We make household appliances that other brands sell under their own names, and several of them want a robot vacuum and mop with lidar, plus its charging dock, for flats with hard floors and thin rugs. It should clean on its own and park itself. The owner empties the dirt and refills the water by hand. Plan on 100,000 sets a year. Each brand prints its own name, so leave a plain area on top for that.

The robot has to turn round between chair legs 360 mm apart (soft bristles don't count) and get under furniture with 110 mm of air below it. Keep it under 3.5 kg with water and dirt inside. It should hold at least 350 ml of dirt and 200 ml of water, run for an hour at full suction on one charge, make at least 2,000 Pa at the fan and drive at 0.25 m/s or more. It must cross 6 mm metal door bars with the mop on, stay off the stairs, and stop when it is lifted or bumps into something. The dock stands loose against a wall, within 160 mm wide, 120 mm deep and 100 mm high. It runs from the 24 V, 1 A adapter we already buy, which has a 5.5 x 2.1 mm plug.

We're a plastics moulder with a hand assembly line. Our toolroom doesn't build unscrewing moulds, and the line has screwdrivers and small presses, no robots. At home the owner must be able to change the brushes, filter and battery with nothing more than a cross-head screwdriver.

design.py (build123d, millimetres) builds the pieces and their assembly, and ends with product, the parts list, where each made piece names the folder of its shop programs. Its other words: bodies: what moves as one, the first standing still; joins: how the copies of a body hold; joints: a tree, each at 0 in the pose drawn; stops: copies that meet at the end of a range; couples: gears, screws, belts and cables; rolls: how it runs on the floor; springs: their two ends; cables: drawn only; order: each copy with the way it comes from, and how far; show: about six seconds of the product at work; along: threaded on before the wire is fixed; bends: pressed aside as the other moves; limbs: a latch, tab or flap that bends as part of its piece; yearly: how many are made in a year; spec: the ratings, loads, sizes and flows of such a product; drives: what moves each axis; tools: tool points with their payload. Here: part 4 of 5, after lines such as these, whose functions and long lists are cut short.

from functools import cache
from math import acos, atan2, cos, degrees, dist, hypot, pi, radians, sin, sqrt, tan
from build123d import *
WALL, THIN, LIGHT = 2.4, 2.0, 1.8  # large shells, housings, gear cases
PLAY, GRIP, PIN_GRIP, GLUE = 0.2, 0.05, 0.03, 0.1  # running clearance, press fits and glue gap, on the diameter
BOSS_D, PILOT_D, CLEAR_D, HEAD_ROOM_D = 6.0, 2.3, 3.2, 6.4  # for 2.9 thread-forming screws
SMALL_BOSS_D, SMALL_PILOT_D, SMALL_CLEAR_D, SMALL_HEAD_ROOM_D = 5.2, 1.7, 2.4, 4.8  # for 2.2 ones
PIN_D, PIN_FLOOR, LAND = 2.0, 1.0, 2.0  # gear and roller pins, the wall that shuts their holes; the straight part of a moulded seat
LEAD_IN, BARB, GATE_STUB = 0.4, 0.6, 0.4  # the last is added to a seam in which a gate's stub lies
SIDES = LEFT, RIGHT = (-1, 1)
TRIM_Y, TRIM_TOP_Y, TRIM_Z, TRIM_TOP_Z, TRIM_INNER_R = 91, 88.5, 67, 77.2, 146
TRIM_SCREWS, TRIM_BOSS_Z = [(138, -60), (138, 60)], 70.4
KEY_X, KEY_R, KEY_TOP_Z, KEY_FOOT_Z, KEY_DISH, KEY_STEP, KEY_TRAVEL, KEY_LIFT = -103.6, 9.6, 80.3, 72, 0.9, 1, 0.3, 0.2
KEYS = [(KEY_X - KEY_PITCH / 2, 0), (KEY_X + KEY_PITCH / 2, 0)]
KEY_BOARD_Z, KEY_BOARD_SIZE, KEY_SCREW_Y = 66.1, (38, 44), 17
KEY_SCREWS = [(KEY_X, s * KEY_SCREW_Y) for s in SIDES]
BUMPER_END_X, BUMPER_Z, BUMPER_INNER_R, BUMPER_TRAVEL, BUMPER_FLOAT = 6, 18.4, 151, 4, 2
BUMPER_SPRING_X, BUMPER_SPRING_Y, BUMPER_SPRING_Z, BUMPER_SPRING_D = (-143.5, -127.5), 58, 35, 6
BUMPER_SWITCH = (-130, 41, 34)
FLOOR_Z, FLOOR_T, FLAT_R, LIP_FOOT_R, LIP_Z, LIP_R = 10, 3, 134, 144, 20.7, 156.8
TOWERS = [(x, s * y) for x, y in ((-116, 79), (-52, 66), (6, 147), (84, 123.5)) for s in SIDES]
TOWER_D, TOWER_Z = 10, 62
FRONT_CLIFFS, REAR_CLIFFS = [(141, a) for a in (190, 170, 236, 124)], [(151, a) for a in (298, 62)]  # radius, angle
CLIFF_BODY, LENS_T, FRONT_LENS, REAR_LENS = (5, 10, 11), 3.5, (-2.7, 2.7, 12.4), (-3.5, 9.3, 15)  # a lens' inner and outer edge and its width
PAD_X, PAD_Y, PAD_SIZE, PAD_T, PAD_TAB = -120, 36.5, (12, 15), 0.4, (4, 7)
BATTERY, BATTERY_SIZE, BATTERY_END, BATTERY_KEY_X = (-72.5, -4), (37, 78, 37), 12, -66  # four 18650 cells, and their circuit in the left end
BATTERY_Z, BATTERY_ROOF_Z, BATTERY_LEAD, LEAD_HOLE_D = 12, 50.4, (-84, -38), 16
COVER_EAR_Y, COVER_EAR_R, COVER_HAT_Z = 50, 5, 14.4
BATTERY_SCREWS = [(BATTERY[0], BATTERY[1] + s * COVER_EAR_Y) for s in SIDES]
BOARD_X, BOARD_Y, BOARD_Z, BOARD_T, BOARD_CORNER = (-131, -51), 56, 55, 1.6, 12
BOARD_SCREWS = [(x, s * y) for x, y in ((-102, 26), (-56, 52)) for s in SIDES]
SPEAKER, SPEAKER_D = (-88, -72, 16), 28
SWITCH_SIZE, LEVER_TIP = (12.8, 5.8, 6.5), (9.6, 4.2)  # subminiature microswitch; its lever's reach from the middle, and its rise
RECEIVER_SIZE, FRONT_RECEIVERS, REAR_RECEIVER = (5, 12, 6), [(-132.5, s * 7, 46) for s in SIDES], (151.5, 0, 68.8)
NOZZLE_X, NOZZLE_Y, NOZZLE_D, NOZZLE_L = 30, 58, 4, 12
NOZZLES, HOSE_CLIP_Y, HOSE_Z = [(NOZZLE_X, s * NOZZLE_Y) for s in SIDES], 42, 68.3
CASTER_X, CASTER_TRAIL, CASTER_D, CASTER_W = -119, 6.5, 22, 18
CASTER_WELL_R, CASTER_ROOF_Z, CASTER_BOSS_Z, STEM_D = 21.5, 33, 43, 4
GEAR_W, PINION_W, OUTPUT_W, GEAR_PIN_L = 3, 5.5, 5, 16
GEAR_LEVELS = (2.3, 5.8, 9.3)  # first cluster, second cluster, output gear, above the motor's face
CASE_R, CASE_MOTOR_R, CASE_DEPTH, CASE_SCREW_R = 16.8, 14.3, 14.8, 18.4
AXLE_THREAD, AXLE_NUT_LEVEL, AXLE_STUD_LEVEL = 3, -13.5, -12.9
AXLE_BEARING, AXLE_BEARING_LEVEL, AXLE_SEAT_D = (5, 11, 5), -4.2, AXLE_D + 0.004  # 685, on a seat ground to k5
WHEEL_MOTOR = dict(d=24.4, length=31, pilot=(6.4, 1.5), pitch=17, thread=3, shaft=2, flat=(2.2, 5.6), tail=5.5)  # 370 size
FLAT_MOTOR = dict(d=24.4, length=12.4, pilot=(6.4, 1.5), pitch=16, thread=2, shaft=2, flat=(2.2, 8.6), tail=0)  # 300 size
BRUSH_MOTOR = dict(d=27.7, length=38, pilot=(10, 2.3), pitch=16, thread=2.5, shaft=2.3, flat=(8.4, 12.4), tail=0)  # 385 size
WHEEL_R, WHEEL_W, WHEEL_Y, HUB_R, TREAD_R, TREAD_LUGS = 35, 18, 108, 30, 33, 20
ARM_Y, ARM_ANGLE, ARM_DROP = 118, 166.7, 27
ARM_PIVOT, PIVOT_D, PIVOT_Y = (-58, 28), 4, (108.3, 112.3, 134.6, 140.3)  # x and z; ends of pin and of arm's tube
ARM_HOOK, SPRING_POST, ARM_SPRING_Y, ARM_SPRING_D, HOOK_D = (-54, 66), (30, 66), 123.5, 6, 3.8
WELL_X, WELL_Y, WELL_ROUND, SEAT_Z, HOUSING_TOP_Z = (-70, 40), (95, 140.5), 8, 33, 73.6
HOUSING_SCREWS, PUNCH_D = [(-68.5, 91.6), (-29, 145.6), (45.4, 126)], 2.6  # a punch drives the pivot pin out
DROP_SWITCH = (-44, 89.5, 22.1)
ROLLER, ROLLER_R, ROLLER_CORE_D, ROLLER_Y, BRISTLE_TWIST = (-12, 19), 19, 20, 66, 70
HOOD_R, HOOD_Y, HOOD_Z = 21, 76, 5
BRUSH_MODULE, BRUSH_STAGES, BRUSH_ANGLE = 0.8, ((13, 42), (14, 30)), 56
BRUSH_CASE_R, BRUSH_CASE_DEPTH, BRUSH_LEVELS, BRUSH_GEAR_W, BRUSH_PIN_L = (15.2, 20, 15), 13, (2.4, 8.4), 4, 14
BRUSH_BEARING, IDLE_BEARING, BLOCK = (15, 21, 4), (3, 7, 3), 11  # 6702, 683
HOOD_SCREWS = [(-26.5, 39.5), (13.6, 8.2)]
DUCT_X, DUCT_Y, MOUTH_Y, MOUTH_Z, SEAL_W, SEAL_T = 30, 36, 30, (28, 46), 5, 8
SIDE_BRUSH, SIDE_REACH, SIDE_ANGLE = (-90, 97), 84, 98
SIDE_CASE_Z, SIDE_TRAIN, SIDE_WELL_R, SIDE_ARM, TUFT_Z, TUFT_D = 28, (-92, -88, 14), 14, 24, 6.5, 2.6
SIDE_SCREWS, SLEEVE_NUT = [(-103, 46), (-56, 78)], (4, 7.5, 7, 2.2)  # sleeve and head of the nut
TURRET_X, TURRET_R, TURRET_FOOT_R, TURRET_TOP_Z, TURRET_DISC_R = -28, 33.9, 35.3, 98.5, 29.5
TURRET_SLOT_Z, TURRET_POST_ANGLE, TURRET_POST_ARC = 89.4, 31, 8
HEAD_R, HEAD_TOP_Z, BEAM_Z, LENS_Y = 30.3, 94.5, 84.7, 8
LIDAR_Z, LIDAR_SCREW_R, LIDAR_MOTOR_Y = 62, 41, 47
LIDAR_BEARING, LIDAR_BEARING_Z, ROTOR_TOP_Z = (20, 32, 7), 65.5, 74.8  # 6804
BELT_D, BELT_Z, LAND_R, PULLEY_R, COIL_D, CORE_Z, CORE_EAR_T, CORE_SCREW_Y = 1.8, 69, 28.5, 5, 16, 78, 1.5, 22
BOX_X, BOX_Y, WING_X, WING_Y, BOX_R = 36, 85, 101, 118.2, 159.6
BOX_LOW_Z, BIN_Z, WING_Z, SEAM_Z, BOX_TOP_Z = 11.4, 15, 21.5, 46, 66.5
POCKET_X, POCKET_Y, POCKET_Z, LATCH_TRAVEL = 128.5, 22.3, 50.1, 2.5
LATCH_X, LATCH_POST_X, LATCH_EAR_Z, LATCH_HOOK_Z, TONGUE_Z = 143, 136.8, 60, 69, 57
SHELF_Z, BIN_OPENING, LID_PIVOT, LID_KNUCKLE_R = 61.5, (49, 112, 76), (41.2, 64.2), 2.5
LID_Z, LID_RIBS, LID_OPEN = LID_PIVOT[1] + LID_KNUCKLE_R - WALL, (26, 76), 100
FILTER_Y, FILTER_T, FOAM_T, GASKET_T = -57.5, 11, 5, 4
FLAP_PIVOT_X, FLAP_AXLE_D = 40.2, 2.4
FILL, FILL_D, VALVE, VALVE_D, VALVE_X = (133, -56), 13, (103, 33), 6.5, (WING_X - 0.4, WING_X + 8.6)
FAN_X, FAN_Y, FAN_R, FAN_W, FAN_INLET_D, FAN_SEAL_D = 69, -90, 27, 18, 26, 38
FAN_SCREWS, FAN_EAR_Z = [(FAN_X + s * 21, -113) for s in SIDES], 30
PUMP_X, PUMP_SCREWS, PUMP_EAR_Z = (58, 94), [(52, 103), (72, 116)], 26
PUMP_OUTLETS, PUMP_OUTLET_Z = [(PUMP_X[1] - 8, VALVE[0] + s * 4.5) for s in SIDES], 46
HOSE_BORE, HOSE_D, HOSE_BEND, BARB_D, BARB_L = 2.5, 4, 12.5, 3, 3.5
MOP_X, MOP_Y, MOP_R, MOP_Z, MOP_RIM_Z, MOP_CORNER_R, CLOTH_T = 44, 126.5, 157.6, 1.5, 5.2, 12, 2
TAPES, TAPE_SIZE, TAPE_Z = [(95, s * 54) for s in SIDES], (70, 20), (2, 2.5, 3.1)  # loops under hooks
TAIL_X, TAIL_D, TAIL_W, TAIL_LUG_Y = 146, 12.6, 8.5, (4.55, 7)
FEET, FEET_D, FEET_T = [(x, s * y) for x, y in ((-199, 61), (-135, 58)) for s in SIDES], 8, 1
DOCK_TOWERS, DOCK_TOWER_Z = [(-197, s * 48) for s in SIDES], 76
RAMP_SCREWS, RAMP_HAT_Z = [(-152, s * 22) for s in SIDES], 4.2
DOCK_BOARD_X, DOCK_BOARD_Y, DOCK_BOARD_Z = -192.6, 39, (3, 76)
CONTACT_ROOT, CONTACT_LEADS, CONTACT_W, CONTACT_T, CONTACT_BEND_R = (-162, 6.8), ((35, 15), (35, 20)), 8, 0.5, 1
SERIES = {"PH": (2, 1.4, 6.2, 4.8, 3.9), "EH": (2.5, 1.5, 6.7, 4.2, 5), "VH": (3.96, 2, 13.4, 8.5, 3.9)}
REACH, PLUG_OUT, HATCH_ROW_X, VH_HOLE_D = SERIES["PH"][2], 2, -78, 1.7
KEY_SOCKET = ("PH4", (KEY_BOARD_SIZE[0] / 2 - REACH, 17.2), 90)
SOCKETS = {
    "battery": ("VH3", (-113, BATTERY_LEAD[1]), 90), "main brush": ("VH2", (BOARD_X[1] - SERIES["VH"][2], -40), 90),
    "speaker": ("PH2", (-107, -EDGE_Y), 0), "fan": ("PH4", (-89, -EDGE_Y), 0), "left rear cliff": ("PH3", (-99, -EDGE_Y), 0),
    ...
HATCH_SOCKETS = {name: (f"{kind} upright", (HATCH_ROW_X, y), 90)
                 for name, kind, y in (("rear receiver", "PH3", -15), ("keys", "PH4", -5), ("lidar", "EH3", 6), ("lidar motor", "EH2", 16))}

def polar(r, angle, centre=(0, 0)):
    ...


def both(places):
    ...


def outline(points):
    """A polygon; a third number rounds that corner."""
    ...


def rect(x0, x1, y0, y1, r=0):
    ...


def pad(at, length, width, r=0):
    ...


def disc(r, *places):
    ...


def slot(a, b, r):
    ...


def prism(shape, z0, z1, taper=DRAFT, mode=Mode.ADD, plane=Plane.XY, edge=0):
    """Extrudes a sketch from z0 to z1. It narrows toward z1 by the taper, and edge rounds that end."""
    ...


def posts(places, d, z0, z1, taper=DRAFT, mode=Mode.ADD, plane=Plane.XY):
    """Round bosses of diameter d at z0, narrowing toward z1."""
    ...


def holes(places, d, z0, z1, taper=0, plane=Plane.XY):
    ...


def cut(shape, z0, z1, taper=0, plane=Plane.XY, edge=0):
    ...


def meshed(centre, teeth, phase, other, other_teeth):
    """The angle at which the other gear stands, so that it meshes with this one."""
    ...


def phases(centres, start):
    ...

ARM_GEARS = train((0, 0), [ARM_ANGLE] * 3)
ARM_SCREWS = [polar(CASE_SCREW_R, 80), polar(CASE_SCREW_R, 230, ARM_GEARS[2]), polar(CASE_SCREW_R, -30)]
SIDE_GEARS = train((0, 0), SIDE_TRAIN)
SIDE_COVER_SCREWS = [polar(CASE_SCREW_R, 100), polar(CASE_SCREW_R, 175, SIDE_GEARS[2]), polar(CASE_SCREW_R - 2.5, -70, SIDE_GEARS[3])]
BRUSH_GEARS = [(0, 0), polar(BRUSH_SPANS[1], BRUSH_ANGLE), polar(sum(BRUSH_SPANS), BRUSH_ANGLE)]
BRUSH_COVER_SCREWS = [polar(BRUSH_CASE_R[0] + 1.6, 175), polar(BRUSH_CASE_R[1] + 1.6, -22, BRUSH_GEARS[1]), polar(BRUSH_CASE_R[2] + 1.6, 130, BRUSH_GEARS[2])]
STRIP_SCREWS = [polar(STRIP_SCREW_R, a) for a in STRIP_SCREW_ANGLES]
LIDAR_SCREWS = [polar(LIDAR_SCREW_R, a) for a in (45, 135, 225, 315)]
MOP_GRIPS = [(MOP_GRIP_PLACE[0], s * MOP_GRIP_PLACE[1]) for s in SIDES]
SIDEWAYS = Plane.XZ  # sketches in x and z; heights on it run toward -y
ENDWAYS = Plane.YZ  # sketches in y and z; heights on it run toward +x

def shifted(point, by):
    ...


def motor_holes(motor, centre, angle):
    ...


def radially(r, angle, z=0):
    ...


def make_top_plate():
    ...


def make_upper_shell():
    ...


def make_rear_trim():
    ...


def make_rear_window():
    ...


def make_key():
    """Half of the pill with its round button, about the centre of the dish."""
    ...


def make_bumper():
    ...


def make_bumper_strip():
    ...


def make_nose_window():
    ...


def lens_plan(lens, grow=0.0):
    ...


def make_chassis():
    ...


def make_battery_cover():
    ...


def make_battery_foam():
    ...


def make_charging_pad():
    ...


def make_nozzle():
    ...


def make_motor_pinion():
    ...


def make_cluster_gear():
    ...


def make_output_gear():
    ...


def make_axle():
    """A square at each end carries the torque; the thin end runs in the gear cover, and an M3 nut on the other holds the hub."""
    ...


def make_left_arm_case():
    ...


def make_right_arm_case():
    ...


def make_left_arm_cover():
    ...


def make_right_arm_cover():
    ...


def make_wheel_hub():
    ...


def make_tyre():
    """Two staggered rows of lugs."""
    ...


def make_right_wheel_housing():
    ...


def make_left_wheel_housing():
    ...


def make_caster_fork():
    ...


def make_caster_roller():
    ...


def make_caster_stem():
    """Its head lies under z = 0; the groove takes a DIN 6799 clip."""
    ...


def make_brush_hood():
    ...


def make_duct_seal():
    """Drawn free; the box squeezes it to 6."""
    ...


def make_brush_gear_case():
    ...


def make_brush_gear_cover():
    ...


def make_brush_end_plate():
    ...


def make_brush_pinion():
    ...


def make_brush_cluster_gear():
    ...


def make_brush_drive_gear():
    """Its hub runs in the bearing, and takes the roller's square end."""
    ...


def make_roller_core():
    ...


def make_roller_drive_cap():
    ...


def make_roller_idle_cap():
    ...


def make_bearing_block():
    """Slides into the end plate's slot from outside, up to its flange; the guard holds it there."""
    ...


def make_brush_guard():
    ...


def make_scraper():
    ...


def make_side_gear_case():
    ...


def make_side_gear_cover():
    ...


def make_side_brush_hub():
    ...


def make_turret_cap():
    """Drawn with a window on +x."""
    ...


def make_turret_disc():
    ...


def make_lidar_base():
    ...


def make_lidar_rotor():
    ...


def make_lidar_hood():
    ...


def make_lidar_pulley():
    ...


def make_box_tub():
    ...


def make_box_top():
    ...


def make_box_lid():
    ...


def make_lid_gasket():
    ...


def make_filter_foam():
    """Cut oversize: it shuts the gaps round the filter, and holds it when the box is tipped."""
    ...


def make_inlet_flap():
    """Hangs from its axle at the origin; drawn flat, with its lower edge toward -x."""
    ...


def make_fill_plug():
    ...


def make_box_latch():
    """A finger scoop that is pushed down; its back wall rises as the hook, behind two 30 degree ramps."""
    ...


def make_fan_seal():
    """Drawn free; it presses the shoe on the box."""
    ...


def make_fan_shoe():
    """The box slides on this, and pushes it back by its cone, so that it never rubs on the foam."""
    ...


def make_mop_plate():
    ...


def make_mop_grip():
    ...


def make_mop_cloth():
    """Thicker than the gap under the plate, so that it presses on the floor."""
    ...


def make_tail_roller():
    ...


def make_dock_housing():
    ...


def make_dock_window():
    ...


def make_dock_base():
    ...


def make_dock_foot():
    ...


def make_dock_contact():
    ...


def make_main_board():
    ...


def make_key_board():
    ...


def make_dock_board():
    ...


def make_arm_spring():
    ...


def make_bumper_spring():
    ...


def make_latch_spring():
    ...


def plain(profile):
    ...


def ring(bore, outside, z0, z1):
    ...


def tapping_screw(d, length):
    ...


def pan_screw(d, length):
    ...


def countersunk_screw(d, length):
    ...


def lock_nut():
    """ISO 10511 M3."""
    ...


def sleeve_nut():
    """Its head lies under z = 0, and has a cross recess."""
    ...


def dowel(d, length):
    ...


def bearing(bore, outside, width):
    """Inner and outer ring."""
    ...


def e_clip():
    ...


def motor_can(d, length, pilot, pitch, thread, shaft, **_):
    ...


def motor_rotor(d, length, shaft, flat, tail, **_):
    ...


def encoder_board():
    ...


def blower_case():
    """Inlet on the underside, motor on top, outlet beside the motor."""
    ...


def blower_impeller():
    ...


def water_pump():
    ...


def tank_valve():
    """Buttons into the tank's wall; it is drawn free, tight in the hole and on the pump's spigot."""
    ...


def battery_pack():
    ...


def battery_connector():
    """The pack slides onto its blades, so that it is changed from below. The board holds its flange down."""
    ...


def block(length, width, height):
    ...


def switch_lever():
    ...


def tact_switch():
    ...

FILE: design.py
def header_sizes(kind):
    """Width, pins to back, pins to mouth and height of a socket such as PH4."""
    pitch, back, reach, height, beside = SERIES[kind[:2]]
    return pitch * (int(kind[2]) - 1) + beside, back, reach, height


def socket_room(kind, grow=0.0):
    width, _, _, height = header_sizes(kind)
    return pad((0, height / 2), width - 1.1 + grow, height - 1.4 + grow) + pad((0, height - 0.4), 1, 0.8)


def jst_socket(kind):
    width, back, reach, height = header_sizes(kind)
    with BuildPart() as socket:
        prism(pad((0, height / 2), width, height), 0 if "upright" in kind else -back, reach, 0, plane=SIDEWAYS)
        cut(socket_room(kind), back, reach, plane=SIDEWAYS)
    return socket.part


def jst_plug(kind):
    """Keyed by a rib; drawn home in its socket."""
    width, back, reach, height = header_sizes(kind)
    with BuildPart() as plug:
        prism(socket_room(kind, PIN_GRIP), back, reach, 0, plane=SIDEWAYS)
        prism(pad((0, height / 2), width - 0.1, height - 0.4), reach, reach + PLUG_OUT, 0, plane=SIDEWAYS)
    return plug.part


def hose(corners):
    with BuildPart() as tube:
        with BuildLine() as path:
            FilletPolyline(corners, radius=HOSE_BEND)
        with BuildSketch(Plane(corners[0], z_dir=Vector(corners[1]) - Vector(corners[0]))):
            Circle(HOSE_D / 2)
            Circle(HOSE_BORE / 2, mode=Mode.SUBTRACT)
        sweep(path=path.wire())
    return tube.part


def nozzle_hose(outlet, between, nozzle):
    """From an outlet of the pump to a nozzle, pushed over both; between: the height over each, and the corners on the way."""
    rise, *corners, drop = between
    return hose([(*outlet, PUMP_OUTLET_Z - BARB_L), (*outlet, rise), *corners, (*nozzle, drop), (*nozzle, FLOOR_Z + NOZZLE_L - BARB_L)])


def dip_tube():
    """From the valve down to the tank's floor."""
    floor = BOX_LOW_Z + THIN + HOSE_D / 2 + 0.5
    return hose([(VALVE_X[1] - BARB_L, *VALVE), (VALVE_X[1] + 10, *VALVE), (134, 53, 26), (132, 43, floor), (132, 36, floor)])


def cliff_sensor(lens):
    """A sprung wing at each end snaps out over the chassis' lip."""
    depth, width, height = CLIFF_BODY
    half, catch = width / 2, FLOOR_T + 0.05
    side = [(half, 0), (half, catch - 0.8), (half - 1.6, catch - 0.8), (half - 1.6, height - 1), (half - 0.8, height - 1), (half - 0.8, catch),
            (half + BARB, catch), (half + BARB, catch + 0.5), (half, catch + 2.5), (half, height - LEAD_IN), (half - LEAD_IN, height)]
    with BuildPart() as sensor:
        prism(lens_plan(lens), 0, -LENS_T, 0, edge=0.8)
        prism(outline(side + [(-y, z) for y, z in side[::-1]]), -depth / 2, depth / 2, 0, plane=ENDWAYS)
    return sensor.part


def ranging_core():
    ears = [(0, s * CORE_SCREW_Y) for s in SIDES]
    with BuildPart() as core:
        prism(pad((0, 0), 28, 34, 3), CORE_Z, HEAD_TOP_Z - 3.5, 0)
        prism(slot(*ears, 3.2), CORE_Z, CORE_Z + CORE_EAR_T, 0)
        holes(ears, SMALL_CLEAR_D, CORE_Z, CORE_Z + CORE_EAR_T)
        posts([(s * LENS_Y, BEAM_Z) for s in SIDES], 7, 13, 24.5, 0, plane=ENDWAYS)
    return core.part


def lidar_belt():
    big, small, motor = LAND_R + BELT_D / 2, PULLEY_R + BELT_D / 2, (0, LIDAR_MOTOR_Y)
    angle = 90 - degrees(acos((big - small) / LIDAR_MOTOR_Y))
    with BuildPart() as belt:
        with BuildLine() as path:
            Line(polar(big, angle), polar(small, angle, motor))
            ThreePointArc(polar(small, angle, motor), polar(small, 90, motor), polar(small, 180 - angle, motor))
            Line(polar(small, 180 - angle, motor), polar(big, 180 - angle))
            ThreePointArc(polar(big, 180 - angle), polar(big, -90), polar(big, angle))
        with BuildSketch(Plane(path.wire() @ 0, z_dir=path.wire() % 0)):
            Circle(BELT_D / 2)
        sweep(path=path.wire())
    return belt.part


def pleated_filter():
    x0, x1, top = BIN_OPENING[0] + 0.6, BIN_OPENING[1] - 0.6, LID_Z - 0.1
    folds = [(x0 + 1.5 + k * (x1 - x0 - 3) / 20, 1 + k % 2 * (FILTER_T - 3)) for k in range(21)]
    with BuildPart() as pack:
        prism(pad(((x0 + x1) / 2, FILTER_T / 2), x1 - x0, FILTER_T), BIN_Z + THIN, top, 0)
        cut(rect(x0 + 2, x1 - 2, BIN_Z + THIN + 2, top - 2), 1, -FILTER_T - 1, plane=SIDEWAYS)
        prism(outline(folds + [(x, y + 1.2) for x, y in folds[::-1]]), BIN_Z + THIN + 1, top - 1, 0)
    return pack.part


def bristle_row():
    """Laid in a V, so that it sweeps toward the middle."""
    section = ((rect(0, ROLLER_R + 1, -1.3, 1.3) & disc(ROLLER_R)) - disc(ROLLER_CORE_D / 2 + 0.02)).face()
    with BuildPart() as row:
        add(Solid.extrude_linear_with_rotation(section, (0, 0, 0), (0, 0, ROLLER_Y - 1), BRISTLE_TWIST))
        mirror(about=Plane.XY)
    return row.part


def side_tuft():
    with BuildPart() as tuft:
        posts([(0, TUFT_Z)], TUFT_D, SIDE_ARM - 10, SIDE_ARM + 1, 0, plane=ENDWAYS)
        sections = ((SIDE_ARM + 1, TUFT_Z, TUFT_D + 0.2, TUFT_D + 0.2), (2 * SIDE_ARM, 1.5, 5.4, 1.8), (SIDE_REACH, 0.6, 9.5, 1.2))
        loft([ENDWAYS.offset(x) * pad((0, z), width, height) for x, z, width, height in sections], ruled=True)
    return tuft.part


# ---------------------------------------------------------------- assembly

def across(side, point, y, turn=0.0):
    """A place at (x, z) on one side, with its z axis pointing outboard."""
    return Plane((point[0], side * y, point[1]), x_dir=(cos(radians(turn)), 0, sin(radians(turn))), z_dir=(0, side, 0)).location


def on_arm(side, point=(0, 0), level=0.0, turn=0.0):
    return across(side, shifted(point, (0, WHEEL_R)), ARM_Y + level, turn)


def on_brush(side, point=(0, 0), level=0.0, turn=0.0):
    return across(side, shifted(point, ROLLER), HOOD_Y + level, turn)


def on_side_case(point=(0, 0), level=0.0, turn=0.0):
    return Location((*shifted(point, SIDE_BRUSH), SIDE_CASE_Z + level), (0, 0, turn))


def on_turret(point=(0, 0), z=0.0, turn=0.0):
    return Location((TURRET_X + point[0], point[1], z), (0, 0, turn))


def from_below(point, z):
    return Location((*point, z), (180, 0, 0))


def along_x(x, y, z):
    return Plane((x, y, z), x_dir=(0, 1, 0), z_dir=(1, 0, 0)).location


# Every socket by the name of its lead: its kind and its place.
PLUGS = {name: (kind, Location((*at, BOARD_Z + BOARD_T), (0, 0, turn))) for name, (kind, at, turn) in SOCKETS.items()}
PLUGS.update({name: (kind, Location((*at, BOARD_Z + BOARD_T), (0, 0, turn)) * Pos(0, 1.8 - header_sizes(kind)[3], 0) * Rot(-90, 0, 0))
              for name, (kind, at, turn) in HATCH_SOCKETS.items()})
PLUGS["key board"] = (KEY_SOCKET[0], Location((*shifted(KEY_SOCKET[1], (KEY_X, 0)), KEY_BOARD_Z + BOARD_T), (0, 0, KEY_SOCKET[2])))
LEADS = {}  # by the name of each kind of socket and plug
for name, (kind, _) in PLUGS.items():
    for piece in (f"Socket {kind}", f"Plug {kind[:3]}"):
        LEADS.setdefault(piece, []).append(name)


def connectors(piece):
    """Every copy of a socket or plug, in its place."""
    what, kind = piece.split(" ", 1)
    shape = jst_socket(kind) if what == "Socket" else jst_plug(kind)
    return [PLUGS[name][1] * shape for name in LEADS[piece]]


if __name__ == "__main__":
    big_screw, long_screw, small_screw = tapping_screw(2.9, 9.5), tapping_screw(2.9, 13), tapping_screw(2.2, 6.5)
    m2_screw, m25_screw, m3_screw = pan_screw(2, 4), pan_screw(2.5, 4), pan_screw(3, 4)
    motor_pinion, cluster_gear, output_gear, axle, gear_pin = make_motor_pinion(), make_cluster_gear(), make_output_gear(), make_axle(), dowel(PIN_D,
        GEAR_PIN_L)
    axle_nut, flush_screw = lock_nut(), countersunk_screw(2.2, 6.5)
    axle_inner, axle_outer = bearing(*AXLE_BEARING)
    drive_inner, drive_outer = bearing(*BRUSH_BEARING)
    idle_inner, idle_outer = bearing(*IDLE_BEARING)
    lidar_inner, lidar_outer = bearing(*LIDAR_BEARING)
    wheel_can, wheel_rotor, flat_can, flat_rotor = motor_can(**WHEEL_MOTOR), motor_rotor(**WHEEL_MOTOR), motor_can(**FLAT_MOTOR), motor_rotor(**FLAT_MOTOR)
    hub, tyre, arm_spring, pivot_pin = make_wheel_hub(), make_tyre(), make_arm_spring(), dowel(PIVOT_D, 32)
    encoder, magnet, switch, lever = encoder_board(), ring(WHEEL_MOTOR["shaft"], 12, 0, 3), block(*SWITCH_SIZE), switch_lever()
    key, key_switch, key_plunger = make_key(), tact_switch(), ring(0, 3.5, 1.5 + KEY_TRAVEL, KEY_FOOT_Z - KEY_BOARD_Z - BOARD_T)
    front_cliff, rear_cliff, receiver, fan_mount = cliff_sensor(FRONT_LENS), cliff_sensor(REAR_LENS), block(*RECEIVER_SIZE), ring(CLEAR_D, 7, 0, 2)
    floor_pad, nozzle, contact, head_screw = make_charging_pad(), make_nozzle(), make_dock_contact(), tapping_screw(2.2, 13)
    bumper_spring, bristles, tuft, grip, lid_pin = make_bumper_spring(), bristle_row(), side_tuft(), make_mop_grip(), dowel(PIN_D, 9)
    hook_tape, loop_tape, dock_foot = block(*TAPE_SIZE, TAPE_Z[2] - TAPE_Z[1]), block(*TAPE_SIZE, TAPE_Z[1] - TAPE_Z[0]), make_dock_foot()

    # Each gearbox as a function that gives a place in it, its gear centres and the angles at which its gears stand.
    gearboxes = [(lambda *a, s=s: on_arm(s, *a), ARM_GEARS, phases(ARM_GEARS, 0)) for s in SIDES] + [(on_side_case, SIDE_GEARS, phases(SIDE_GEARS, SIDE_ANGLE))]
    (motor_teeth, wheel_teeth), (small_teeth, drive_teeth) = BRUSH_STAGES
    cluster_turn = meshed(BRUSH_GEARS[0], drive_teeth, 0, BRUSH_GEARS[1], small_teeth)
    pinion_turn = meshed(BRUSH_GEARS[1], wheel_teeth, cluster_turn, BRUSH_GEARS[2], motor_teeth)
    drop_places = [Location((DROP_SWITCH[0], s * DROP_SWITCH[1], DROP_SWITCH[2])) for s in SIDES]
    bump_places = [Plane((BUMPER_SWITCH[0] + SWITCH_SIZE[2] / 2, s * BUMPER_SWITCH[1], BUMPER_SWITCH[2] + SWITCH_SIZE[1] / 2), x_dir=(0, s, 0),
                         z_dir=(-1, 0, 0)).location for s in SIDES]
    caster_axle, tail_axle, lidar_motor = (CASTER_X + CASTER_TRAIL, CASTER_D / 2), (TAIL_X, TAIL_D / 2), (0, LIDAR_MOTOR_Y)
    fan_place, cover_level, cover_screws = across(LEFT, (FAN_X, SEAM_Z), -FAN_Y), CASE_DEPTH + LIGHT, (ARM_SCREWS, ARM_SCREWS, SIDE_COVER_SCREWS)

    assembly = Compound(children=[
        Location() * make_chassis(),  # Chassis-1
        Location() * make_upper_shell(),  # Upper shell-1
        Location() * make_top_plate(),  # Top plate-1
        *[from_below(p, TOWER_Z - THIN) * big_screw for p in TOWERS],  # Shell screw
        Location() * make_rear_trim(),  # Rear trim-1
        Location() * make_rear_window(),  # Rear window-1
        *[from_below(p, TRIM_Z + 2) * small_screw for p in TRIM_SCREWS],  # Trim screw
        *[Location((*p, 0), (0, 0, turn)) * key for p, turn in zip(KEYS, (0, 180))],  # Key
        Location((KEY_X, 0, KEY_BOARD_Z)) * make_key_board(),  # Key board-1
        *[Location((*p, KEY_BOARD_Z + BOARD_T)) * key_switch for p in KEYS],  # Key switch
        *[Location((*p, KEY_BOARD_Z + BOARD_T)) * key_plunger for p in KEYS],  # Key switch plunger
        *[from_below(p, KEY_BOARD_Z) * big_screw for p in KEY_SCREWS],  # Key board screw

        Location() * make_bumper(),  # Bumper-1
        Location() * make_bumper_strip(),  # Bumper strip-1
        Location() * make_nose_window(),  # Nose window-1
        *[from_below(p, BUMPER_Z) * flush_screw for p in STRIP_SCREWS],  # Strip screw
        *[along_x(BUMPER_SPRING_X[0], s * BUMPER_SPRING_Y, BUMPER_SPRING_Z) * bumper_spring for s in SIDES],  # Bumper spring
        *[place * switch for place in drop_places + bump_places],  # Microswitch
        *[place * lever for place in drop_places + bump_places],  # Microswitch lever
        *[radially(r, a, LIP_Z) * front_cliff for r, a in FRONT_CLIFFS],  # Cliff sensor
        *[radially(r, a, LIP_Z) * rear_cliff for r, a in REAR_CLIFFS],  # Rear cliff sensor
        *[Location(p) * receiver for p in (*FRONT_RECEIVERS, REAR_RECEIVER)],  # Infrared receiver
        *[Location((PAD_X, s * PAD_Y, FLOOR_Z)) * floor_pad for s in SIDES],  # Charging pad
        *[Location((*p, FLOOR_Z)) * nozzle for p in NOZZLES],  # Nozzle
        Location(SPEAKER) * plain([(0, 2.5), (11, 0.6), (12, 0), (SPEAKER_D / 2, 0), (SPEAKER_D / 2, 3), (7, 4), (7, 6.5), (0, 6.5)]),  # Speaker-1
        Location((0, 0, BATTERY_Z)) * battery_pack(),  # Battery-1
        Location((*BATTERY_LEAD, BATTERY_ROOF_Z)) * battery_connector(),  # Battery connector-1
        Location((*BATTERY, BATTERY_ROOF_Z - 2)) * make_battery_foam(),  # Battery foam-1
        Location() * make_battery_cover(),  # Battery cover-1
        *[from_below(p, COVER_HAT_Z - LIGHT) * big_screw for p in BATTERY_SCREWS],  # Battery screw
        Location((0, 0, BOARD_Z)) * make_main_board(),  # Main board-1
        *[Location((*p, BOARD_Z + BOARD_T)) * big_screw for p in BOARD_SCREWS],  # Board screw
        *connectors("Socket PH2"),  # Socket PH2
        *connectors("Socket PH3"),  # Socket PH3
        *connectors("Socket PH4"),  # Socket PH4
        *connectors("Socket PH5"),  # Socket PH5
        *connectors("Socket PH6"),  # Socket PH6
        *connectors("Socket EH2"),  # Socket EH2
        *connectors("Socket VH2"),  # Socket VH2
        *connectors("Socket VH3"),  # Socket VH3
        *connectors("Socket EH2 upright"),  # Socket EH2 upright
        *connectors("Socket EH3 upright"),  # Socket EH3 upright
        *connectors("Socket PH3 upright"),  # Socket PH3 upright
        *connectors("Socket PH4 upright"),  # Socket PH4 upright
        *connectors("Plug PH2"),  # Plug PH2
        *connectors("Plug PH3"),  # Plug PH3
        *connectors("Plug PH4"),  # Plug PH4
        *connectors("Plug PH5"),  # Plug PH5
        *connectors("Plug PH6"),  # Plug PH6
        *connectors("Plug EH2"),  # Plug EH2
        *connectors("Plug EH3"),  # Plug EH3
        *connectors("Plug VH2"),  # Plug VH2
        *connectors("Plug VH3"),  # Plug VH3
        Location((CASTER_X, 0, 0)) * make_caster_fork(),  # Caster fork-1
        Location((CASTER_X, 0, CASTER_ROOF_Z - 6)) * make_caster_stem(),  # Caster stem-1
        Location((CASTER_X, 0, CASTER_BOSS_Z + 0.2), (0, 0, 180)) * e_clip(),  # Caster clip-1
        across(LEFT, caster_axle, 0) * make_caster_roller(),  # Caster roller-1
        across(LEFT, caster_axle, -12) * dowel(PIN_D, 24),  # Caster pin-1
        on_arm(LEFT) * make_left_arm_case(),  # Left arm case-1
        on_arm(RIGHT) * make_right_arm_case(),  # Right arm case-1
        on_arm(LEFT) * make_left_arm_cover(),  # Left arm cover-1
        on_arm(RIGHT) * make_right_arm_cover(),  # Right arm cover-1
        on_side_case() * make_side_gear_case(),  # Side gear case-1
        on_side_case() * make_side_gear_cover(),  # Side gear cover-1
        *[at(c[0], GEAR_LEVELS[2], turn[0]) * output_gear for at, c, turn in gearboxes],  # Output gear
        *[at(c[k], GEAR_LEVELS[2 - k], turn[k]) * cluster_gear for at, c, turn in gearboxes for k in (1, 2)],  # Cluster gear
        *[at(c[k], PIN_FLOOR) * gear_pin for at, c, _ in gearboxes for k in (1, 2)],  # Gear pin
        *[at(c[3], WHEEL_MOTOR["flat"][0], turn[3]) * motor_pinion for at, c, turn in gearboxes],  # Motor pinion
        *[at(c[0], 0, turn[0]) * axle for at, c, turn in gearboxes],  # Axle
        *[at(c[0], AXLE_NUT_LEVEL) * Rot(180, 0, 0) * axle_nut for at, c, _ in gearboxes[:2]],  # Axle nut
        Location((*SIDE_BRUSH, TUFT_Z)) * sleeve_nut(),  # Side brush nut-1
        *[at(c[0], AXLE_BEARING_LEVEL) * axle_inner for at, c, _ in gearboxes],  # Axle bearing inner
        *[at(c[0], AXLE_BEARING_LEVEL) * axle_outer for at, c, _ in gearboxes],  # Axle bearing outer
        *[at(p, cover_level) * small_screw for (at, _, _), places in zip(gearboxes, cover_screws) for p in places],  # Gear cover screw
        *[at(c[3], 0, ARM_ANGLE + 90) * wheel_can for at, c, _ in gearboxes[:2]],  # Wheel motor
        *[at(c[3], 0, turn[3]) * wheel_rotor for at, c, turn in gearboxes[:2]],  # Wheel motor rotor
        *[on_arm(s, p, LIGHT) * m3_screw for s in SIDES for p in motor_holes(WHEEL_MOTOR, ARM_GEARS[3], ARM_ANGLE + 90)],  # Wheel motor screw
        *[on_arm(s, ARM_GEARS[3], -WHEEL_MOTOR["length"]) * encoder for s in SIDES],  # Encoder board
        *[on_arm(s, ARM_GEARS[3], -WHEEL_MOTOR["length"] - 5) * magnet for s in SIDES],  # Encoder magnet
        *[across(s, (0, WHEEL_R), WHEEL_Y) * hub for s in SIDES],  # Wheel hub
        *[across(s, (0, WHEEL_R), WHEEL_Y) * tyre for s in SIDES],  # Tyre
        *[across(s, ARM_PIVOT, PIVOT_Y[0]) * pivot_pin for s in SIDES],  # Pivot pin
        *[along_x(ARM_HOOK[0] + HOOK_D / 2, s * ARM_SPRING_Y, ARM_HOOK[1]) * arm_spring for s in SIDES],  # Arm spring
        Location() * make_left_wheel_housing(),  # Left wheel housing-1
        Location() * make_right_wheel_housing(),  # Right wheel housing-1
        *[Location((*p, SEAT_Z + THIN)) * big_screw for p in both(HOUSING_SCREWS)],  # Housing screw
        Location() * make_brush_hood(),  # Brush hood-1
        along_x(DUCT_X, 0, 0) * make_duct_seal(),  # Duct seal-1
        on_brush(LEFT) * make_brush_gear_case(),  # Brush gear case-1
        on_brush(LEFT) * make_brush_gear_cover(),  # Brush gear cover-1
        on_brush(RIGHT) * make_brush_end_plate(),  # Brush end plate-1
        *[across(s, p, HOOD_Y + THIN) * small_screw for s in SIDES for p in HOOD_SCREWS],  # Hood screw
        *[on_brush(LEFT, p, BRUSH_CASE_DEPTH + LIGHT) * small_screw for p in BRUSH_COVER_SCREWS],  # Brush cover screw
        on_brush(LEFT, BRUSH_GEARS[2], 0, BRUSH_ANGLE + 90) * motor_can(**BRUSH_MOTOR),  # Brush motor-1
        on_brush(LEFT, BRUSH_GEARS[2], 0, pinion_turn) * motor_rotor(**BRUSH_MOTOR),  # Brush motor rotor-1
        *[on_brush(LEFT, p, THIN) * m25_screw for p in motor_holes(BRUSH_MOTOR, BRUSH_GEARS[2], BRUSH_ANGLE + 90)],  # Brush motor screw
        on_brush(LEFT, BRUSH_GEARS[2], BRUSH_LEVELS[1], pinion_turn) * make_brush_pinion(),  # Brush pinion-1
        on_brush(LEFT, BRUSH_GEARS[1], BRUSH_LEVELS[0], cluster_turn) * make_brush_cluster_gear(),  # Brush cluster gear-1
        on_brush(LEFT, BRUSH_GEARS[1], PIN_FLOOR) * dowel(PIN_D, BRUSH_PIN_L),  # Brush gear pin-1
        on_brush(LEFT, level=BRUSH_LEVELS[0]) * make_brush_drive_gear(),  # Brush drive gear-1
        on_brush(LEFT, level=THIN - BRUSH_BEARING[2]) * drive_inner,  # Drive bearing inner-1
        on_brush(LEFT, level=THIN - BRUSH_BEARING[2]) * drive_outer,  # Drive bearing outer-1
        across(LEFT, ROLLER, 0) * make_roller_core(),  # Roller core-1
        *[across(LEFT, ROLLER, 0, turn) * bristles for turn in range(0, 360, 90)],  # Bristle row
        across(LEFT, ROLLER, ROLLER_Y) * make_roller_drive_cap(),  # Roller drive cap-1
        across(RIGHT, ROLLER, ROLLER_Y) * make_roller_idle_cap(),  # Roller idle cap-1
        across(RIGHT, ROLLER, ROLLER_Y) * dowel(IDLE_BEARING[0], 12),  # Roller pin-1
        on_brush(RIGHT) * make_bearing_block(),  # Bearing block-1
        on_brush(RIGHT, level=-1.6) * idle_inner,  # Idle bearing inner-1
        on_brush(RIGHT, level=-1.6) * idle_outer,  # Idle bearing outer-1
        Location() * make_brush_guard(),  # Brush guard-1
        across(LEFT, (0, 0), 0) * make_scraper(),  # Scraper-1
        *[Location((*p, SIDE_CASE_Z + LIGHT)) * big_screw for p in SIDE_SCREWS],  # Side case screw
        *[place * flat_can for place in (on_side_case(SIDE_GEARS[3], 0, SIDE_TRAIN[2] + 90), on_turret(lidar_motor, LIDAR_Z))],  # Flat motor
        *[place * flat_rotor for place in (on_side_case(SIDE_GEARS[3], 0, gearboxes[2][2][3]), on_turret(lidar_motor, LIDAR_Z))],  # Flat motor rotor
        *[on_side_case(p, LIGHT) * m2_screw for p in motor_holes(FLAT_MOTOR, SIDE_GEARS[3], SIDE_TRAIN[2] + 90)],  # Flat motor screw
        *[on_turret(p, LIDAR_Z + THIN) * m2_screw for p in motor_holes(FLAT_MOTOR, lidar_motor, 0)],  # Flat motor screw
        Location((*SIDE_BRUSH, 0), (0, 0, SIDE_ANGLE)) * make_side_brush_hub(),  # Side brush hub-1
        *[Location((*SIDE_BRUSH, 0), (0, 0, SIDE_ANGLE + turn)) * tuft for turn in (0, 180)],  # Side brush tuft
        on_turret(turn=TURRET_POST_ANGLE + 60) * make_turret_cap(),  # Turret cap-1
        on_turret() * make_turret_disc(),  # Turret disc-1
        on_turret() * make_lidar_base(),  # Lidar base-1
        on_turret(z=LIDAR_BEARING_Z) * lidar_inner,  # Lidar bearing inner-1
        on_turret(z=LIDAR_BEARING_Z) * lidar_outer,  # Lidar bearing outer-1
        on_turret() * make_lidar_rotor(),  # Lidar rotor-1
        on_turret() * make_lidar_hood(),  # Lidar hood-1
        on_turret() * ranging_core(),  # Ranging core-1
        *[from_below((TURRET_X, s * CORE_SCREW_Y), LIDAR_BEARING_Z + LIDAR_BEARING[2] + 0.3) * head_screw for s in SIDES],  # Core screw
        on_turret() * ring(4, COIL_D - 0.1, LIDAR_BEARING_Z + 2, LIDAR_BEARING_Z + LIDAR_BEARING[2]),  # Fixed coil-1
        on_turret() * ring(4, COIL_D, LIDAR_BEARING_Z + LIDAR_BEARING[2] + 0.7, CORE_Z),  # Turning coil-1
        on_turret(lidar_motor, BELT_Z) * make_lidar_pulley(),  # Lidar pulley-1
        on_turret(z=BELT_Z) * lidar_belt(),  # Lidar belt-1
        *[from_below(shifted(p, (TURRET_X, 0)), LIDAR_Z) * long_screw for p in LIDAR_SCREWS],  # Lidar screw
        fan_place * blower_case(),  # Blower-1
        fan_place * blower_impeller(),  # Blower impeller-1
        fan_place * Rot(180, 0, 0) * make_fan_seal(),  # Fan seal-1
        fan_place * Rot(180, 0, 0) * make_fan_shoe(),  # Fan shoe-1
        *[Location((*p, FAN_EAR_Z - 2)) * fan_mount for p in FAN_SCREWS],  # Fan mount
        *[Location((*p, FAN_EAR_Z + THIN)) * long_screw for p in FAN_SCREWS],  # Fan screw
        Location() * water_pump(),  # Water pump-1
        *[Location((*p, PUMP_EAR_Z + THIN)) * big_screw for p in PUMP_SCREWS],  # Pump screw
        Location() * nozzle_hose(PUMP_OUTLETS[0], [55, (72, 96, 61), (28, 93, 50), 30], NOZZLES[1]),  # Right hose-1
        Location() * nozzle_hose(PUMP_OUTLETS[1], [HOSE_Z, (NOZZLE_X, 88, HOSE_Z), HOSE_Z], NOZZLES[0]),  # Left hose-1
        Location() * make_box_tub(),  # Box tub-1
        Location() * make_box_top(),  # Box top-1
        Location() * make_box_lid(),  # Box lid-1
        *[across(s, LID_PIVOT, BOX_Y - THIN - 7.5) * lid_pin for s in SIDES],  # Lid pin
        Location((0, 0, LID_Z - GASKET_T)) * make_lid_gasket(),  # Lid gasket-1
        Location((0, FILTER_Y, 0)) * pleated_filter(),  # Filter-1
        across(LEFT, (0, 0), -FILTER_Y - FILTER_T - FOAM_T) * make_filter_foam(),  # Filter foam-1
        Location((FLAP_PIVOT_X, 0, SEAM_Z), (0, -90, 0)) * make_inlet_flap(),  # Inlet flap-1
        Location((*FILL, BOX_TOP_Z)) * make_fill_plug(),  # Fill plug-1
        along_x(VALVE_X[0], *VALVE) * tank_valve(),  # Tank valve-1
        Location() * dip_tube(),  # Dip tube-1
        Location() * make_box_latch(),  # Box latch-1
        Location((LATCH_POST_X, 0, POCKET_Z)) * make_latch_spring(),  # Latch spring-1
        Location((LATCH_POST_X, 0, LATCH_EAR_Z + LIGHT)) * ring(3.2, 7, 0, 0.5),  # Latch washer-1
        Location((LATCH_POST_X, 0, LATCH_EAR_Z + LIGHT + 0.5)) * big_screw,  # Latch screw-1
        Location() * make_mop_plate(),  # Mop plate-1
        Location() * make_mop_cloth(),  # Mop cloth-1
        *[Location((*p, TAPE_Z[1])) * hook_tape for p in TAPES],  # Hook tape
        *[Location((*p, TAPE_Z[0])) * loop_tape for p in TAPES],  # Loop tape
        *[radially(*g, MOP_RIM_Z) * grip for g in MOP_GRIPS],  # Mop grip
        across(LEFT, tail_axle, 0) * make_tail_roller(),  # Tail roller-1
        across(LEFT, tail_axle, -7) * dowel(PIN_D, 14),  # Tail pin-1
        Location() * make_dock_housing(),  # Dock housing-1
        Location() * make_dock_window(),  # Dock window-1
        Location() * make_dock_base(),  # Dock base-1
        *[Location((*p, 0)) * dock_foot for p in FEET],  # Dock foot
        along_x(DOCK_BOARD_X, 0, 0) * make_dock_board(),  # Dock board-1
        *[Location((0, s * PAD_Y, 0)) * contact for s in SIDES],  # Dock contact
        *[Location((CONTACT_ROOT[0], s * PAD_Y, CONTACT_ROOT[1] + CONTACT_T)) * small_screw for s in SIDES],  # Contact screw
        *[from_below(p, DOCK_TOWER_Z - THIN) * big_screw for p in DOCK_TOWERS],  # Dock screw
        *[from_below(p, RAMP_HAT_Z - 1.5) * small_screw for p in RAMP_SCREWS],  # Ramp screw
    ])


# ---------------------------------------------------------------- product

def copies(name, *numbers):
    return [f"{name}-{k}" for k in numbers or (1,)]


def every(name, count):
    return copies(name, *range(1, count + 1))


def one(*names):
    return [f"{name}-1" for name in names]


def made(material, finish, *names, **more):
    return {name: {"folder": name.lower().replace(" ", "_"), "material": material, "finish": finish, **more} for name in names}


def bought(what, *names, **more):
    return {name: {"bought": what, **more} for name in names}


def motor(what, name, sizes, grams, pitch):
    threads = [{"male": False, "d": sizes["thread"], "pitch": pitch, "from": [s * sizes["pitch"] / 2, 0, 0], "to": [s * sizes["pitch"] / 2, 0, -2.8]}
               for s in SIDES]
    return {**bought(what, name, finish="zinc steel", material="steel", grams=round(0.65 * grams), threads=threads),
            **bought(what, name + " rotor", finish="steel", material="steel", grams=round(0.35 * grams))}


def jst(what, kind, upright=None):
    form = "crimp plug" if what == "Plug" else "top-entry header" if upright else "side-entry header"
    return {"bought": f"JST {kind[:2]} {kind[2]}-way {form}, {RATINGS[kind[:2]]}", "finish": GEAR, "material": "PA66",
            "grams": round(0.1 * int(kind[2]) * (SERIES[kind[:2]][0] / 2) ** 2, 1)}


def hinge(name, on, at, axis, **more):
    return {"name": name, "type": "hinge", "on": on, "moves": name, "at": list(at), "axis": axis, **more}


def slide(name, on, at, axis, travel, start=0, **more):
    return {"name": name, "type": "slide", "on": on, "moves": name, "at": list(at), "axis": axis, "range": [start, travel], **more}


def put(names, way=None, travel=30, **more):
    names = [names] if isinstance(names, str) else names
    return {"put": names, **({"from": way, "travel": travel} if way else {}), **more}


def fitted(piece, *leads):
    """The copies of the sockets or plugs of these leads."""
    return [f"{kind}-{names.index(name) + 1}" for name in leads for kind, names in LEADS.items() if kind.startswith(piece) and name in names]


def facing(lead):
    return [round(v) for v in Plane(PLUGS[lead][1]).y_dir * -1]


def plugged(*leads):
    return [put(fitted("Plug", *[name for name in leads if facing(name) == way]), way, SERIES["VH"][2])
            for way in (FORE, AFT, TO_LEFT, TO_RIGHT, UP) if way in map(facing, leads)]


def in_xz(point, y=0):
    return [point[0], y, point[1]]


UP, DOWN, AFT, FORE, TO_LEFT, TO_RIGHT = [0, 0, 1], [0, 0, -1], [1, 0, 0], [-1, 0, 0], [0, -1, 0], [0, 1, 0]
WHITE, BLACK, GREY, DARK, SMOKE = "#f4f4f4 plastic", "#1c1c1e plastic", "#b4b4b6 plastic", "#0a0a0c plastic", "#b9bbbd plastic"
GEAR, POM, STEEL = "#ece6d6 plastic", "acetal (POM)", "cold-heading steel C10C"
RATINGS = {"PH": "100 V 2 A", "EH": "250 V 3 A", "VH": "250 V 10 A"}
WHEEL_SIDES = ((1, "left", LEFT), (2, "right", RIGHT))

pieces = {
    **made("PC-ABS V0", WHITE, "Chassis", "Battery cover"),
    **made("ABS", WHITE, "Upper shell", "Rear trim", "Bumper", "Turret cap", "Mop plate", "Dock housing", "Dock base",
           "Left wheel housing", "Right wheel housing"),
    **made("PC", WHITE, "Top plate"),
    **made("ABS", "#e4e4e6 plastic", "Turret disc"),
    **made("ABS", GREY, "Bumper strip", "Left arm case", "Right arm case", "Side gear case", "Wheel hub", "Nozzle",
           "Brush hood", "Brush gear case", "Brush gear cover", "Brush end plate", "Brush guard", "Box latch"),
    **made("PC", SMOKE, "Box tub", "Box top"),
    **made("ABS", SMOKE, "Box lid", "Inlet flap"),
    **made("ABS", "#8e9092 plastic", "Mop grip"),
    **made("ABS", "#e8581c plastic", "Roller core", "Roller drive cap", "Roller idle cap"),
    **made("ABS", BLACK, "Lidar base", "Lidar rotor", "Lidar hood", "Fan shoe"),
    **made("PC", DARK, "Rear window", "Nose window", "Dock window"),
    **made("PC", "#c4c4c6 paint", "Key"),
    **made(POM, GEAR, "Cluster gear", "Brush cluster gear", "Bearing block", "Left arm cover", "Right arm cover", "Side gear cover"),
    **made(POM, BLACK, "Caster roller", "Tail roller", "Lidar pulley"),
    **made("PA6", GEAR, "Motor pinion", "Output gear", "Brush pinion", "Brush drive gear"),
    **made("PA6", WHITE, "Caster fork", "Side brush hub"),
    **made("TPE", "black rubber", "Tyre", "Scraper"),
    **made("rubber", "black rubber", "Dock foot"),
    **made("silicone", "#8e9092 rubber", "Fill plug"),
    **made("foam", "#303030 foam", "Duct seal", "Fan seal", "Lid gasket", "Battery foam", "Filter foam"),
    **made("felt", "#d0d0cc felt", "Mop cloth"),
    **made(STEEL, "zinc steel", "Axle", "Caster stem"),
    **made("brass C260", "nickel", "Charging pad", set=True),
    **made("phosphor bronze", "nickel", "Dock contact", flexible=True),
    **made("spring steel", "steel", "Arm spring", "Bumper spring"),
    **made("stainless steel 304", "stainless steel", "Latch spring"),
    **made("FR4", "green", "Main board", "Key board", "Dock board"),
    **bought("TAPPING 2.9x9.5", "Shell screw", "Key board screw", "Battery screw", "Board screw", "Housing screw", "Side case screw", "Pump screw",
             "Latch screw", "Dock screw"),
    **bought("TAPPING 2.9x13", "Lidar screw", "Fan screw"),
    **bought("TAPPING 2.2x6.5", "Trim screw", "Gear cover screw", "Hood screw", "Brush cover screw", "Ramp screw", "Contact screw"),
    **bought("TAPPING 2.2x13", "Core screw"), **bought("ISO10511 M3", "Axle nut"),
    **bought("cross-recessed sleeve nut M3 x 7.5 with locking patch", "Side brush nut", finish="zinc steel", material="steel",
             threads=[{"male": False, "d": AXLE_THREAD, "pitch": 0.5, "from": [0, 0, SLEEVE_NUT[1]], "to": [0, 0, 1]}]),
    **bought("countersunk thread-forming screw 2.2 x 6.5", "Strip screw", finish="zinc steel", material="steel",
             threads=[{"male": True, "d": 2.2, "pitch": -1, "from": [0, 0, -1.1], "to": [0, 0, -6.5]}]),
    # The motors' screws come with a locking patch on the thread, which these names leave out
    **bought("ISO7045 M3x4", "Wheel motor screw"), **bought("ISO7045 M2.5x4", "Brush motor screw"), **bought("ISO7045 M2x4", "Flat motor screw"),
    **bought("ISO2338 2x16", "Gear pin"), **bought("ISO2338 2x14", "Brush gear pin"), **bought("ISO2338 4x32", "Pivot pin"),
    **{name: {"bought": f"knurled pin {size}, stainless", "finish": "stainless steel", "material": "stainless steel 303"}
       for name, size in (("Tail pin", "2 x 14"), ("Caster pin", "2 x 24"), ("Lid pin", "2 x 9"), ("Roller pin", "3 x 12"))},
    **bought("DIN6799 3.2", "Caster clip"), **bought("ISO7089 M3", "Latch washer"),
    **bought("BEARING 685", "Axle bearing inner", "Axle bearing outer"), **bought("BEARING 683", "Idle bearing inner", "Idle bearing outer"),
    **bought("BEARING 6804", "Lidar bearing inner", "Lidar bearing outer"),
    **bought("stainless ball bearing S6702-2RS 15 x 21 x 4", "Drive bearing inner", "Drive bearing outer", finish="stainless steel",
             material="stainless steel 420", grams=1.7),
    **motor("DC motor 370, 14.4 V 5 W, 5800 rpm, 3 mN m, 20 mN m stalled", "Wheel motor", WHEEL_MOTOR, 52, 0.5),
    **motor("DC motor 385, 14.4 V 14 W, 9000 rpm, 11 mN m, 60 mN m stalled", "Brush motor", BRUSH_MOTOR, 75, 0.45),
    **motor("DC motor 300, 5 V 1.5 W, 9000 rpm, 1 mN m, 4 mN m stalled", "Flat motor", FLAT_MOTOR, 22, 0.4),
    **bought("Hall encoder board for a 370 motor, 3.3 V, with 6-pin socket", "Encoder board", finish="green plastic", material="FR4", grams=2),
    **bought("eight-pole magnet disc 12 x 3", "Encoder magnet", finish=BLACK, material="ferrite", grams=1.5),
    **bought("brushless blower motor with driver, 14.4 V 25 W, 2500 Pa, 18000 rpm", "Blower", finish=BLACK, material="PC-ABS", grams=105),
    **bought("brushless blower motor with driver, 14.4 V 25 W, 2500 Pa, 18000 rpm", "Blower impeller", finish=GREY, material="PA6-GF30", grams=35),
    **bought("rubber washer 3.2 x 7 x 2", "Fan mount", finish="black rubber", material="rubber", grams=0.1),
    **bought("two-channel peristaltic water pump 5 V 1 W", "Water pump", finish=GREY, material="POM", grams=26),
    **bought("self-closing silicone valve for a 6.5 mm hole and a 3.4 mm spigot", "Tank valve", finish="#8e9092 rubber", material="silicone", grams=0.3),
    **bought("lithium-ion pack 4S 18650, 14.4 V 3500 mAh 10 A, with protection, thermistor, 3-pole socket and pull tab", "Battery",
             finish="#1f4fb4 plastic", material="cells", grams=210),
    **bought("3-pole battery blade connector 30 V 10 A", "Battery connector", finish=BLACK, material="PA66", grams=1.5),
    **bought("speaker 28 mm, 8 ohm 1 W", "Speaker", finish=BLACK, material="steel", grams=7),
    **bought("subminiature lever microswitch 30 V 0.1 A, tripping at 1.2 mm", "Microswitch", finish=BLACK, material="PBT", grams=0.6),
    **bought("subminiature lever microswitch 30 V 0.1 A, tripping at 1.2 mm", "Microswitch lever", finish="stainless steel",
             material="stainless spring steel 301", flexible=True),
    **bought("tactile switch 6 x 6 x 4.3, 24 V 50 mA", "Key switch", "Key switch plunger", finish=BLACK, material="PA6", grams=0.1),
    **{piece: jst(*piece.split()) for piece in LEADS},
    **bought("silicone hose 2.5 x 4, cut to length", "Left hose", "Right hose", "Dip tube", finish="#e6e6e0 rubber", material="silicone", tube=HOSE_D),
    **bought("snap-in infrared cliff sensor module 3.3 V", "Cliff sensor", finish=DARK, material="PC", grams=1.5),
    **bought("snap-in infrared cliff sensor module 3.3 V, wide lens", "Rear cliff sensor", finish=DARK, material="PC", grams=3),
    **bought("infrared receiver module 38 kHz 3.3 V", "Infrared receiver", finish=DARK, material="PC", grams=1),
    **bought("laser triangulation ranging core, class 1, 5 V 1 W", "Ranging core", finish=DARK, material="PC", grams=28),

    **bought("inductive power coil with optical data link and index sensor, sender, 5 V", "Fixed coil", finish="copper", material="ferrite", grams=4),
    **bought("inductive power coil with optical data link, receiver", "Turning coil", finish="copper", material="ferrite", grams=4),
    **bought("round belt 1.8, 200 long when free and stretched to 217, polyurethane", "Lidar belt", finish="black rubber", material="rubber", grams=0.7),
    **bought("pleated filter 62 x 47 x 11 with mesh", "Filter", finish=WHITE, material="PET", grams=12),
    **bought("hook-and-loop tape 20 x 70, self-adhesive hooks", "Hook tape", "Loop tape", finish=WHITE, material="nylon", grams=0.4),
    **bought("nylon bristle strip 130 x 9", "Bristle row", finish=BLACK, material="nylon bristles", grams=2.5),
    **bought("nylon bristle tuft 70 long", "Side brush tuft", finish="#8e9092 plastic", material="nylon bristles", grams=0.5),
}

bodies = {
    "frame": ["Chassis-1"],
    "bumper": one("Bumper", "Bumper strip", "Nose window") + every("Strip screw", 6),
    "power key": ["Key-1", "Key switch plunger-1"],
    "home key": ["Key-2", "Key switch plunger-2"],
    "caster": one("Caster fork", "Caster stem", "Caster clip", "Caster pin"),
    "caster roller": one("Caster roller"),
    "brush frame": one("Brush hood", "Duct seal", "Brush gear case", "Brush gear cover", "Brush end plate", "Brush motor", "Brush gear pin",
                       "Drive bearing outer", "Bearing block", "Idle bearing outer", "Brush guard", "Scraper")
    + every("Hood screw", 4) + every("Brush cover screw", 3) + every("Brush motor screw", 2),
    "main brush": one("Roller core", "Roller drive cap", "Roller idle cap", "Roller pin", "Idle bearing inner", "Brush drive gear", "Drive bearing inner")
    + every("Bristle row", 4),
    "brush cluster": one("Brush cluster gear"),
    "brush rotor": one("Brush motor rotor", "Brush pinion"),
    "side brush": ["Side brush hub-1", "Axle-3", "Side brush nut-1", "Output gear-3", "Axle bearing inner-3"] + every("Side brush tuft", 2),
    "side second gear": ["Cluster gear-5"],
    "side first gear": ["Cluster gear-6"],
    "side rotor": ["Flat motor rotor-1", "Motor pinion-3"],
    "lidar": one("Lidar rotor", "Lidar hood", "Ranging core", "Turning coil", "Lidar bearing outer") + every("Core screw", 2),
    "lidar motor": ["Flat motor rotor-2", "Lidar pulley-1"],
    "fan": one("Blower impeller"),
    "box": one("Box tub", "Box top", "Filter", "Filter foam", "Fill plug", "Tank valve", "Dip tube", "Latch spring", "Latch washer", "Latch screw", "Mop plate",
               "Mop cloth", "Tail pin") + every("Mop grip", 2) + every("Hook tape", 2) + every("Loop tape", 2),
    "lid": one("Box lid", "Lid gasket") + every("Lid pin", 2),
    "flap": one("Inlet flap"),
    "latch": one("Box latch"),
    "tail roller": one("Tail roller"),
    "dock": one("Dock housing", "Dock window", "Dock base", "Dock board") + every("Dock foot", 4)
    + [c for name in ("Dock contact", "Contact screw", "Dock screw", "Ramp screw") for c in every(name, 2)],
}

joins = [
    ["Top plate-1", "Upper shell-1", "glue"], ["Rear window-1", "Rear trim-1", "glue"], ["Nose window-1", "Bumper-1", "glue"],
    ["Turret disc-1", "Turret cap-1", "glue"],
    ["Dock window-1", "Dock housing-1", "glue"], ["Infrared receiver-3", "Rear trim-1", "press"],
    *[[c, "Chassis-1", "press"] for c in every("Microswitch", 4) + every("Infrared receiver", 2) + every("Nozzle", 2)],
    *[[c, "Chassis-1", "snap"] for c in every("Cliff sensor", 4) + every("Rear cliff sensor", 2)],
    *[[c, "Chassis-1", "stake"] for c in every("Charging pad", 2)],
    *[[c, "Chassis-1", "glue"] for c in one("Battery foam", "Speaker")],  # both come with adhesive tape
    *[[c, "Key board-1", "solder"] for c in every("Key switch", 2)],
    *[[*fitted("Socket", name), "Key board-1" if name == "key board" else "Main board-1", "solder"] for name in PLUGS],
    *[[*fitted("Plug", name), *fitted("Socket", name), "press"] for name in PLUGS],
    ["Caster stem-1", "Caster fork-1", "press"], ["Caster pin-1", "Caster fork-1", "press"],
    ["Duct seal-1", "Brush hood-1", "glue"], ["Brush guard-1", "Brush hood-1", "snap"], ["Scraper-1", "Brush guard-1", "press"],
    ["Drive bearing outer-1", "Brush gear case-1", "press"], ["Brush gear pin-1", "Brush gear case-1", "press"],
    ["Drive bearing inner-1", "Brush drive gear-1", "press"], ["Brush pinion-1", "Brush motor rotor-1", "press"],
    ["Roller drive cap-1", "Roller core-1", "glue"], ["Roller idle cap-1", "Roller core-1", "glue"],
    ["Roller pin-1", "Roller idle cap-1", "press"], ["Idle bearing inner-1", "Roller pin-1", "press"], ["Idle bearing outer-1", "Bearing block-1", "press"],
    *[[c, "Roller core-1", "glue"] for c in every("Bristle row", 4)],
    *[[c, "Side brush hub-1", "glue"] for c in every("Side brush tuft", 2)],
    ["Lidar bearing inner-1", "Lidar base-1", "press"], ["Lidar bearing outer-1", "Lidar rotor-1", "press"],
    ["Fixed coil-1", "Lidar base-1", "glue"], ["Turning coil-1", "Lidar rotor-1", "glue"], ["Lidar pulley-1", "Flat motor rotor-2", "press"],
    ["Fan seal-1", "Blower-1", "glue"], ["Fan shoe-1", "Fan seal-1", "glue"],
    ["Box top-1", "Box tub-1", "weld"], ["Lid gasket-1", "Box lid-1", "glue"], *[[c, "Box lid-1", "press"] for c in every("Lid pin", 2)],
    ["Fill plug-1", "Box top-1", "press"], ["Tank valve-1", "Box tub-1", "press"], ["Dip tube-1", "Tank valve-1", "press"],
    *[[tube, end, "press"] for tube, jet in zip(one("Left hose", "Right hose"), every("Nozzle", 2)) for end in ("Water pump-1", jet)],
    ["Mop plate-1", "Box tub-1", "snap"], ["Tail pin-1", "Box tub-1", "press"],
    *[[c, "Mop plate-1", "weld"] for c in every("Mop grip", 2)],  # by ultrasound, on their pegs
    *[[c, "Mop plate-1", "glue"] for c in every("Hook tape", 2)], *[[c, "Mop cloth-1", "sew"] for c in every("Loop tape", 2)],
    *[[c, "Dock base-1", "glue"] for c in every("Dock foot", 4)],
]

ACROSS, RUN = [0, 1, 0], 400
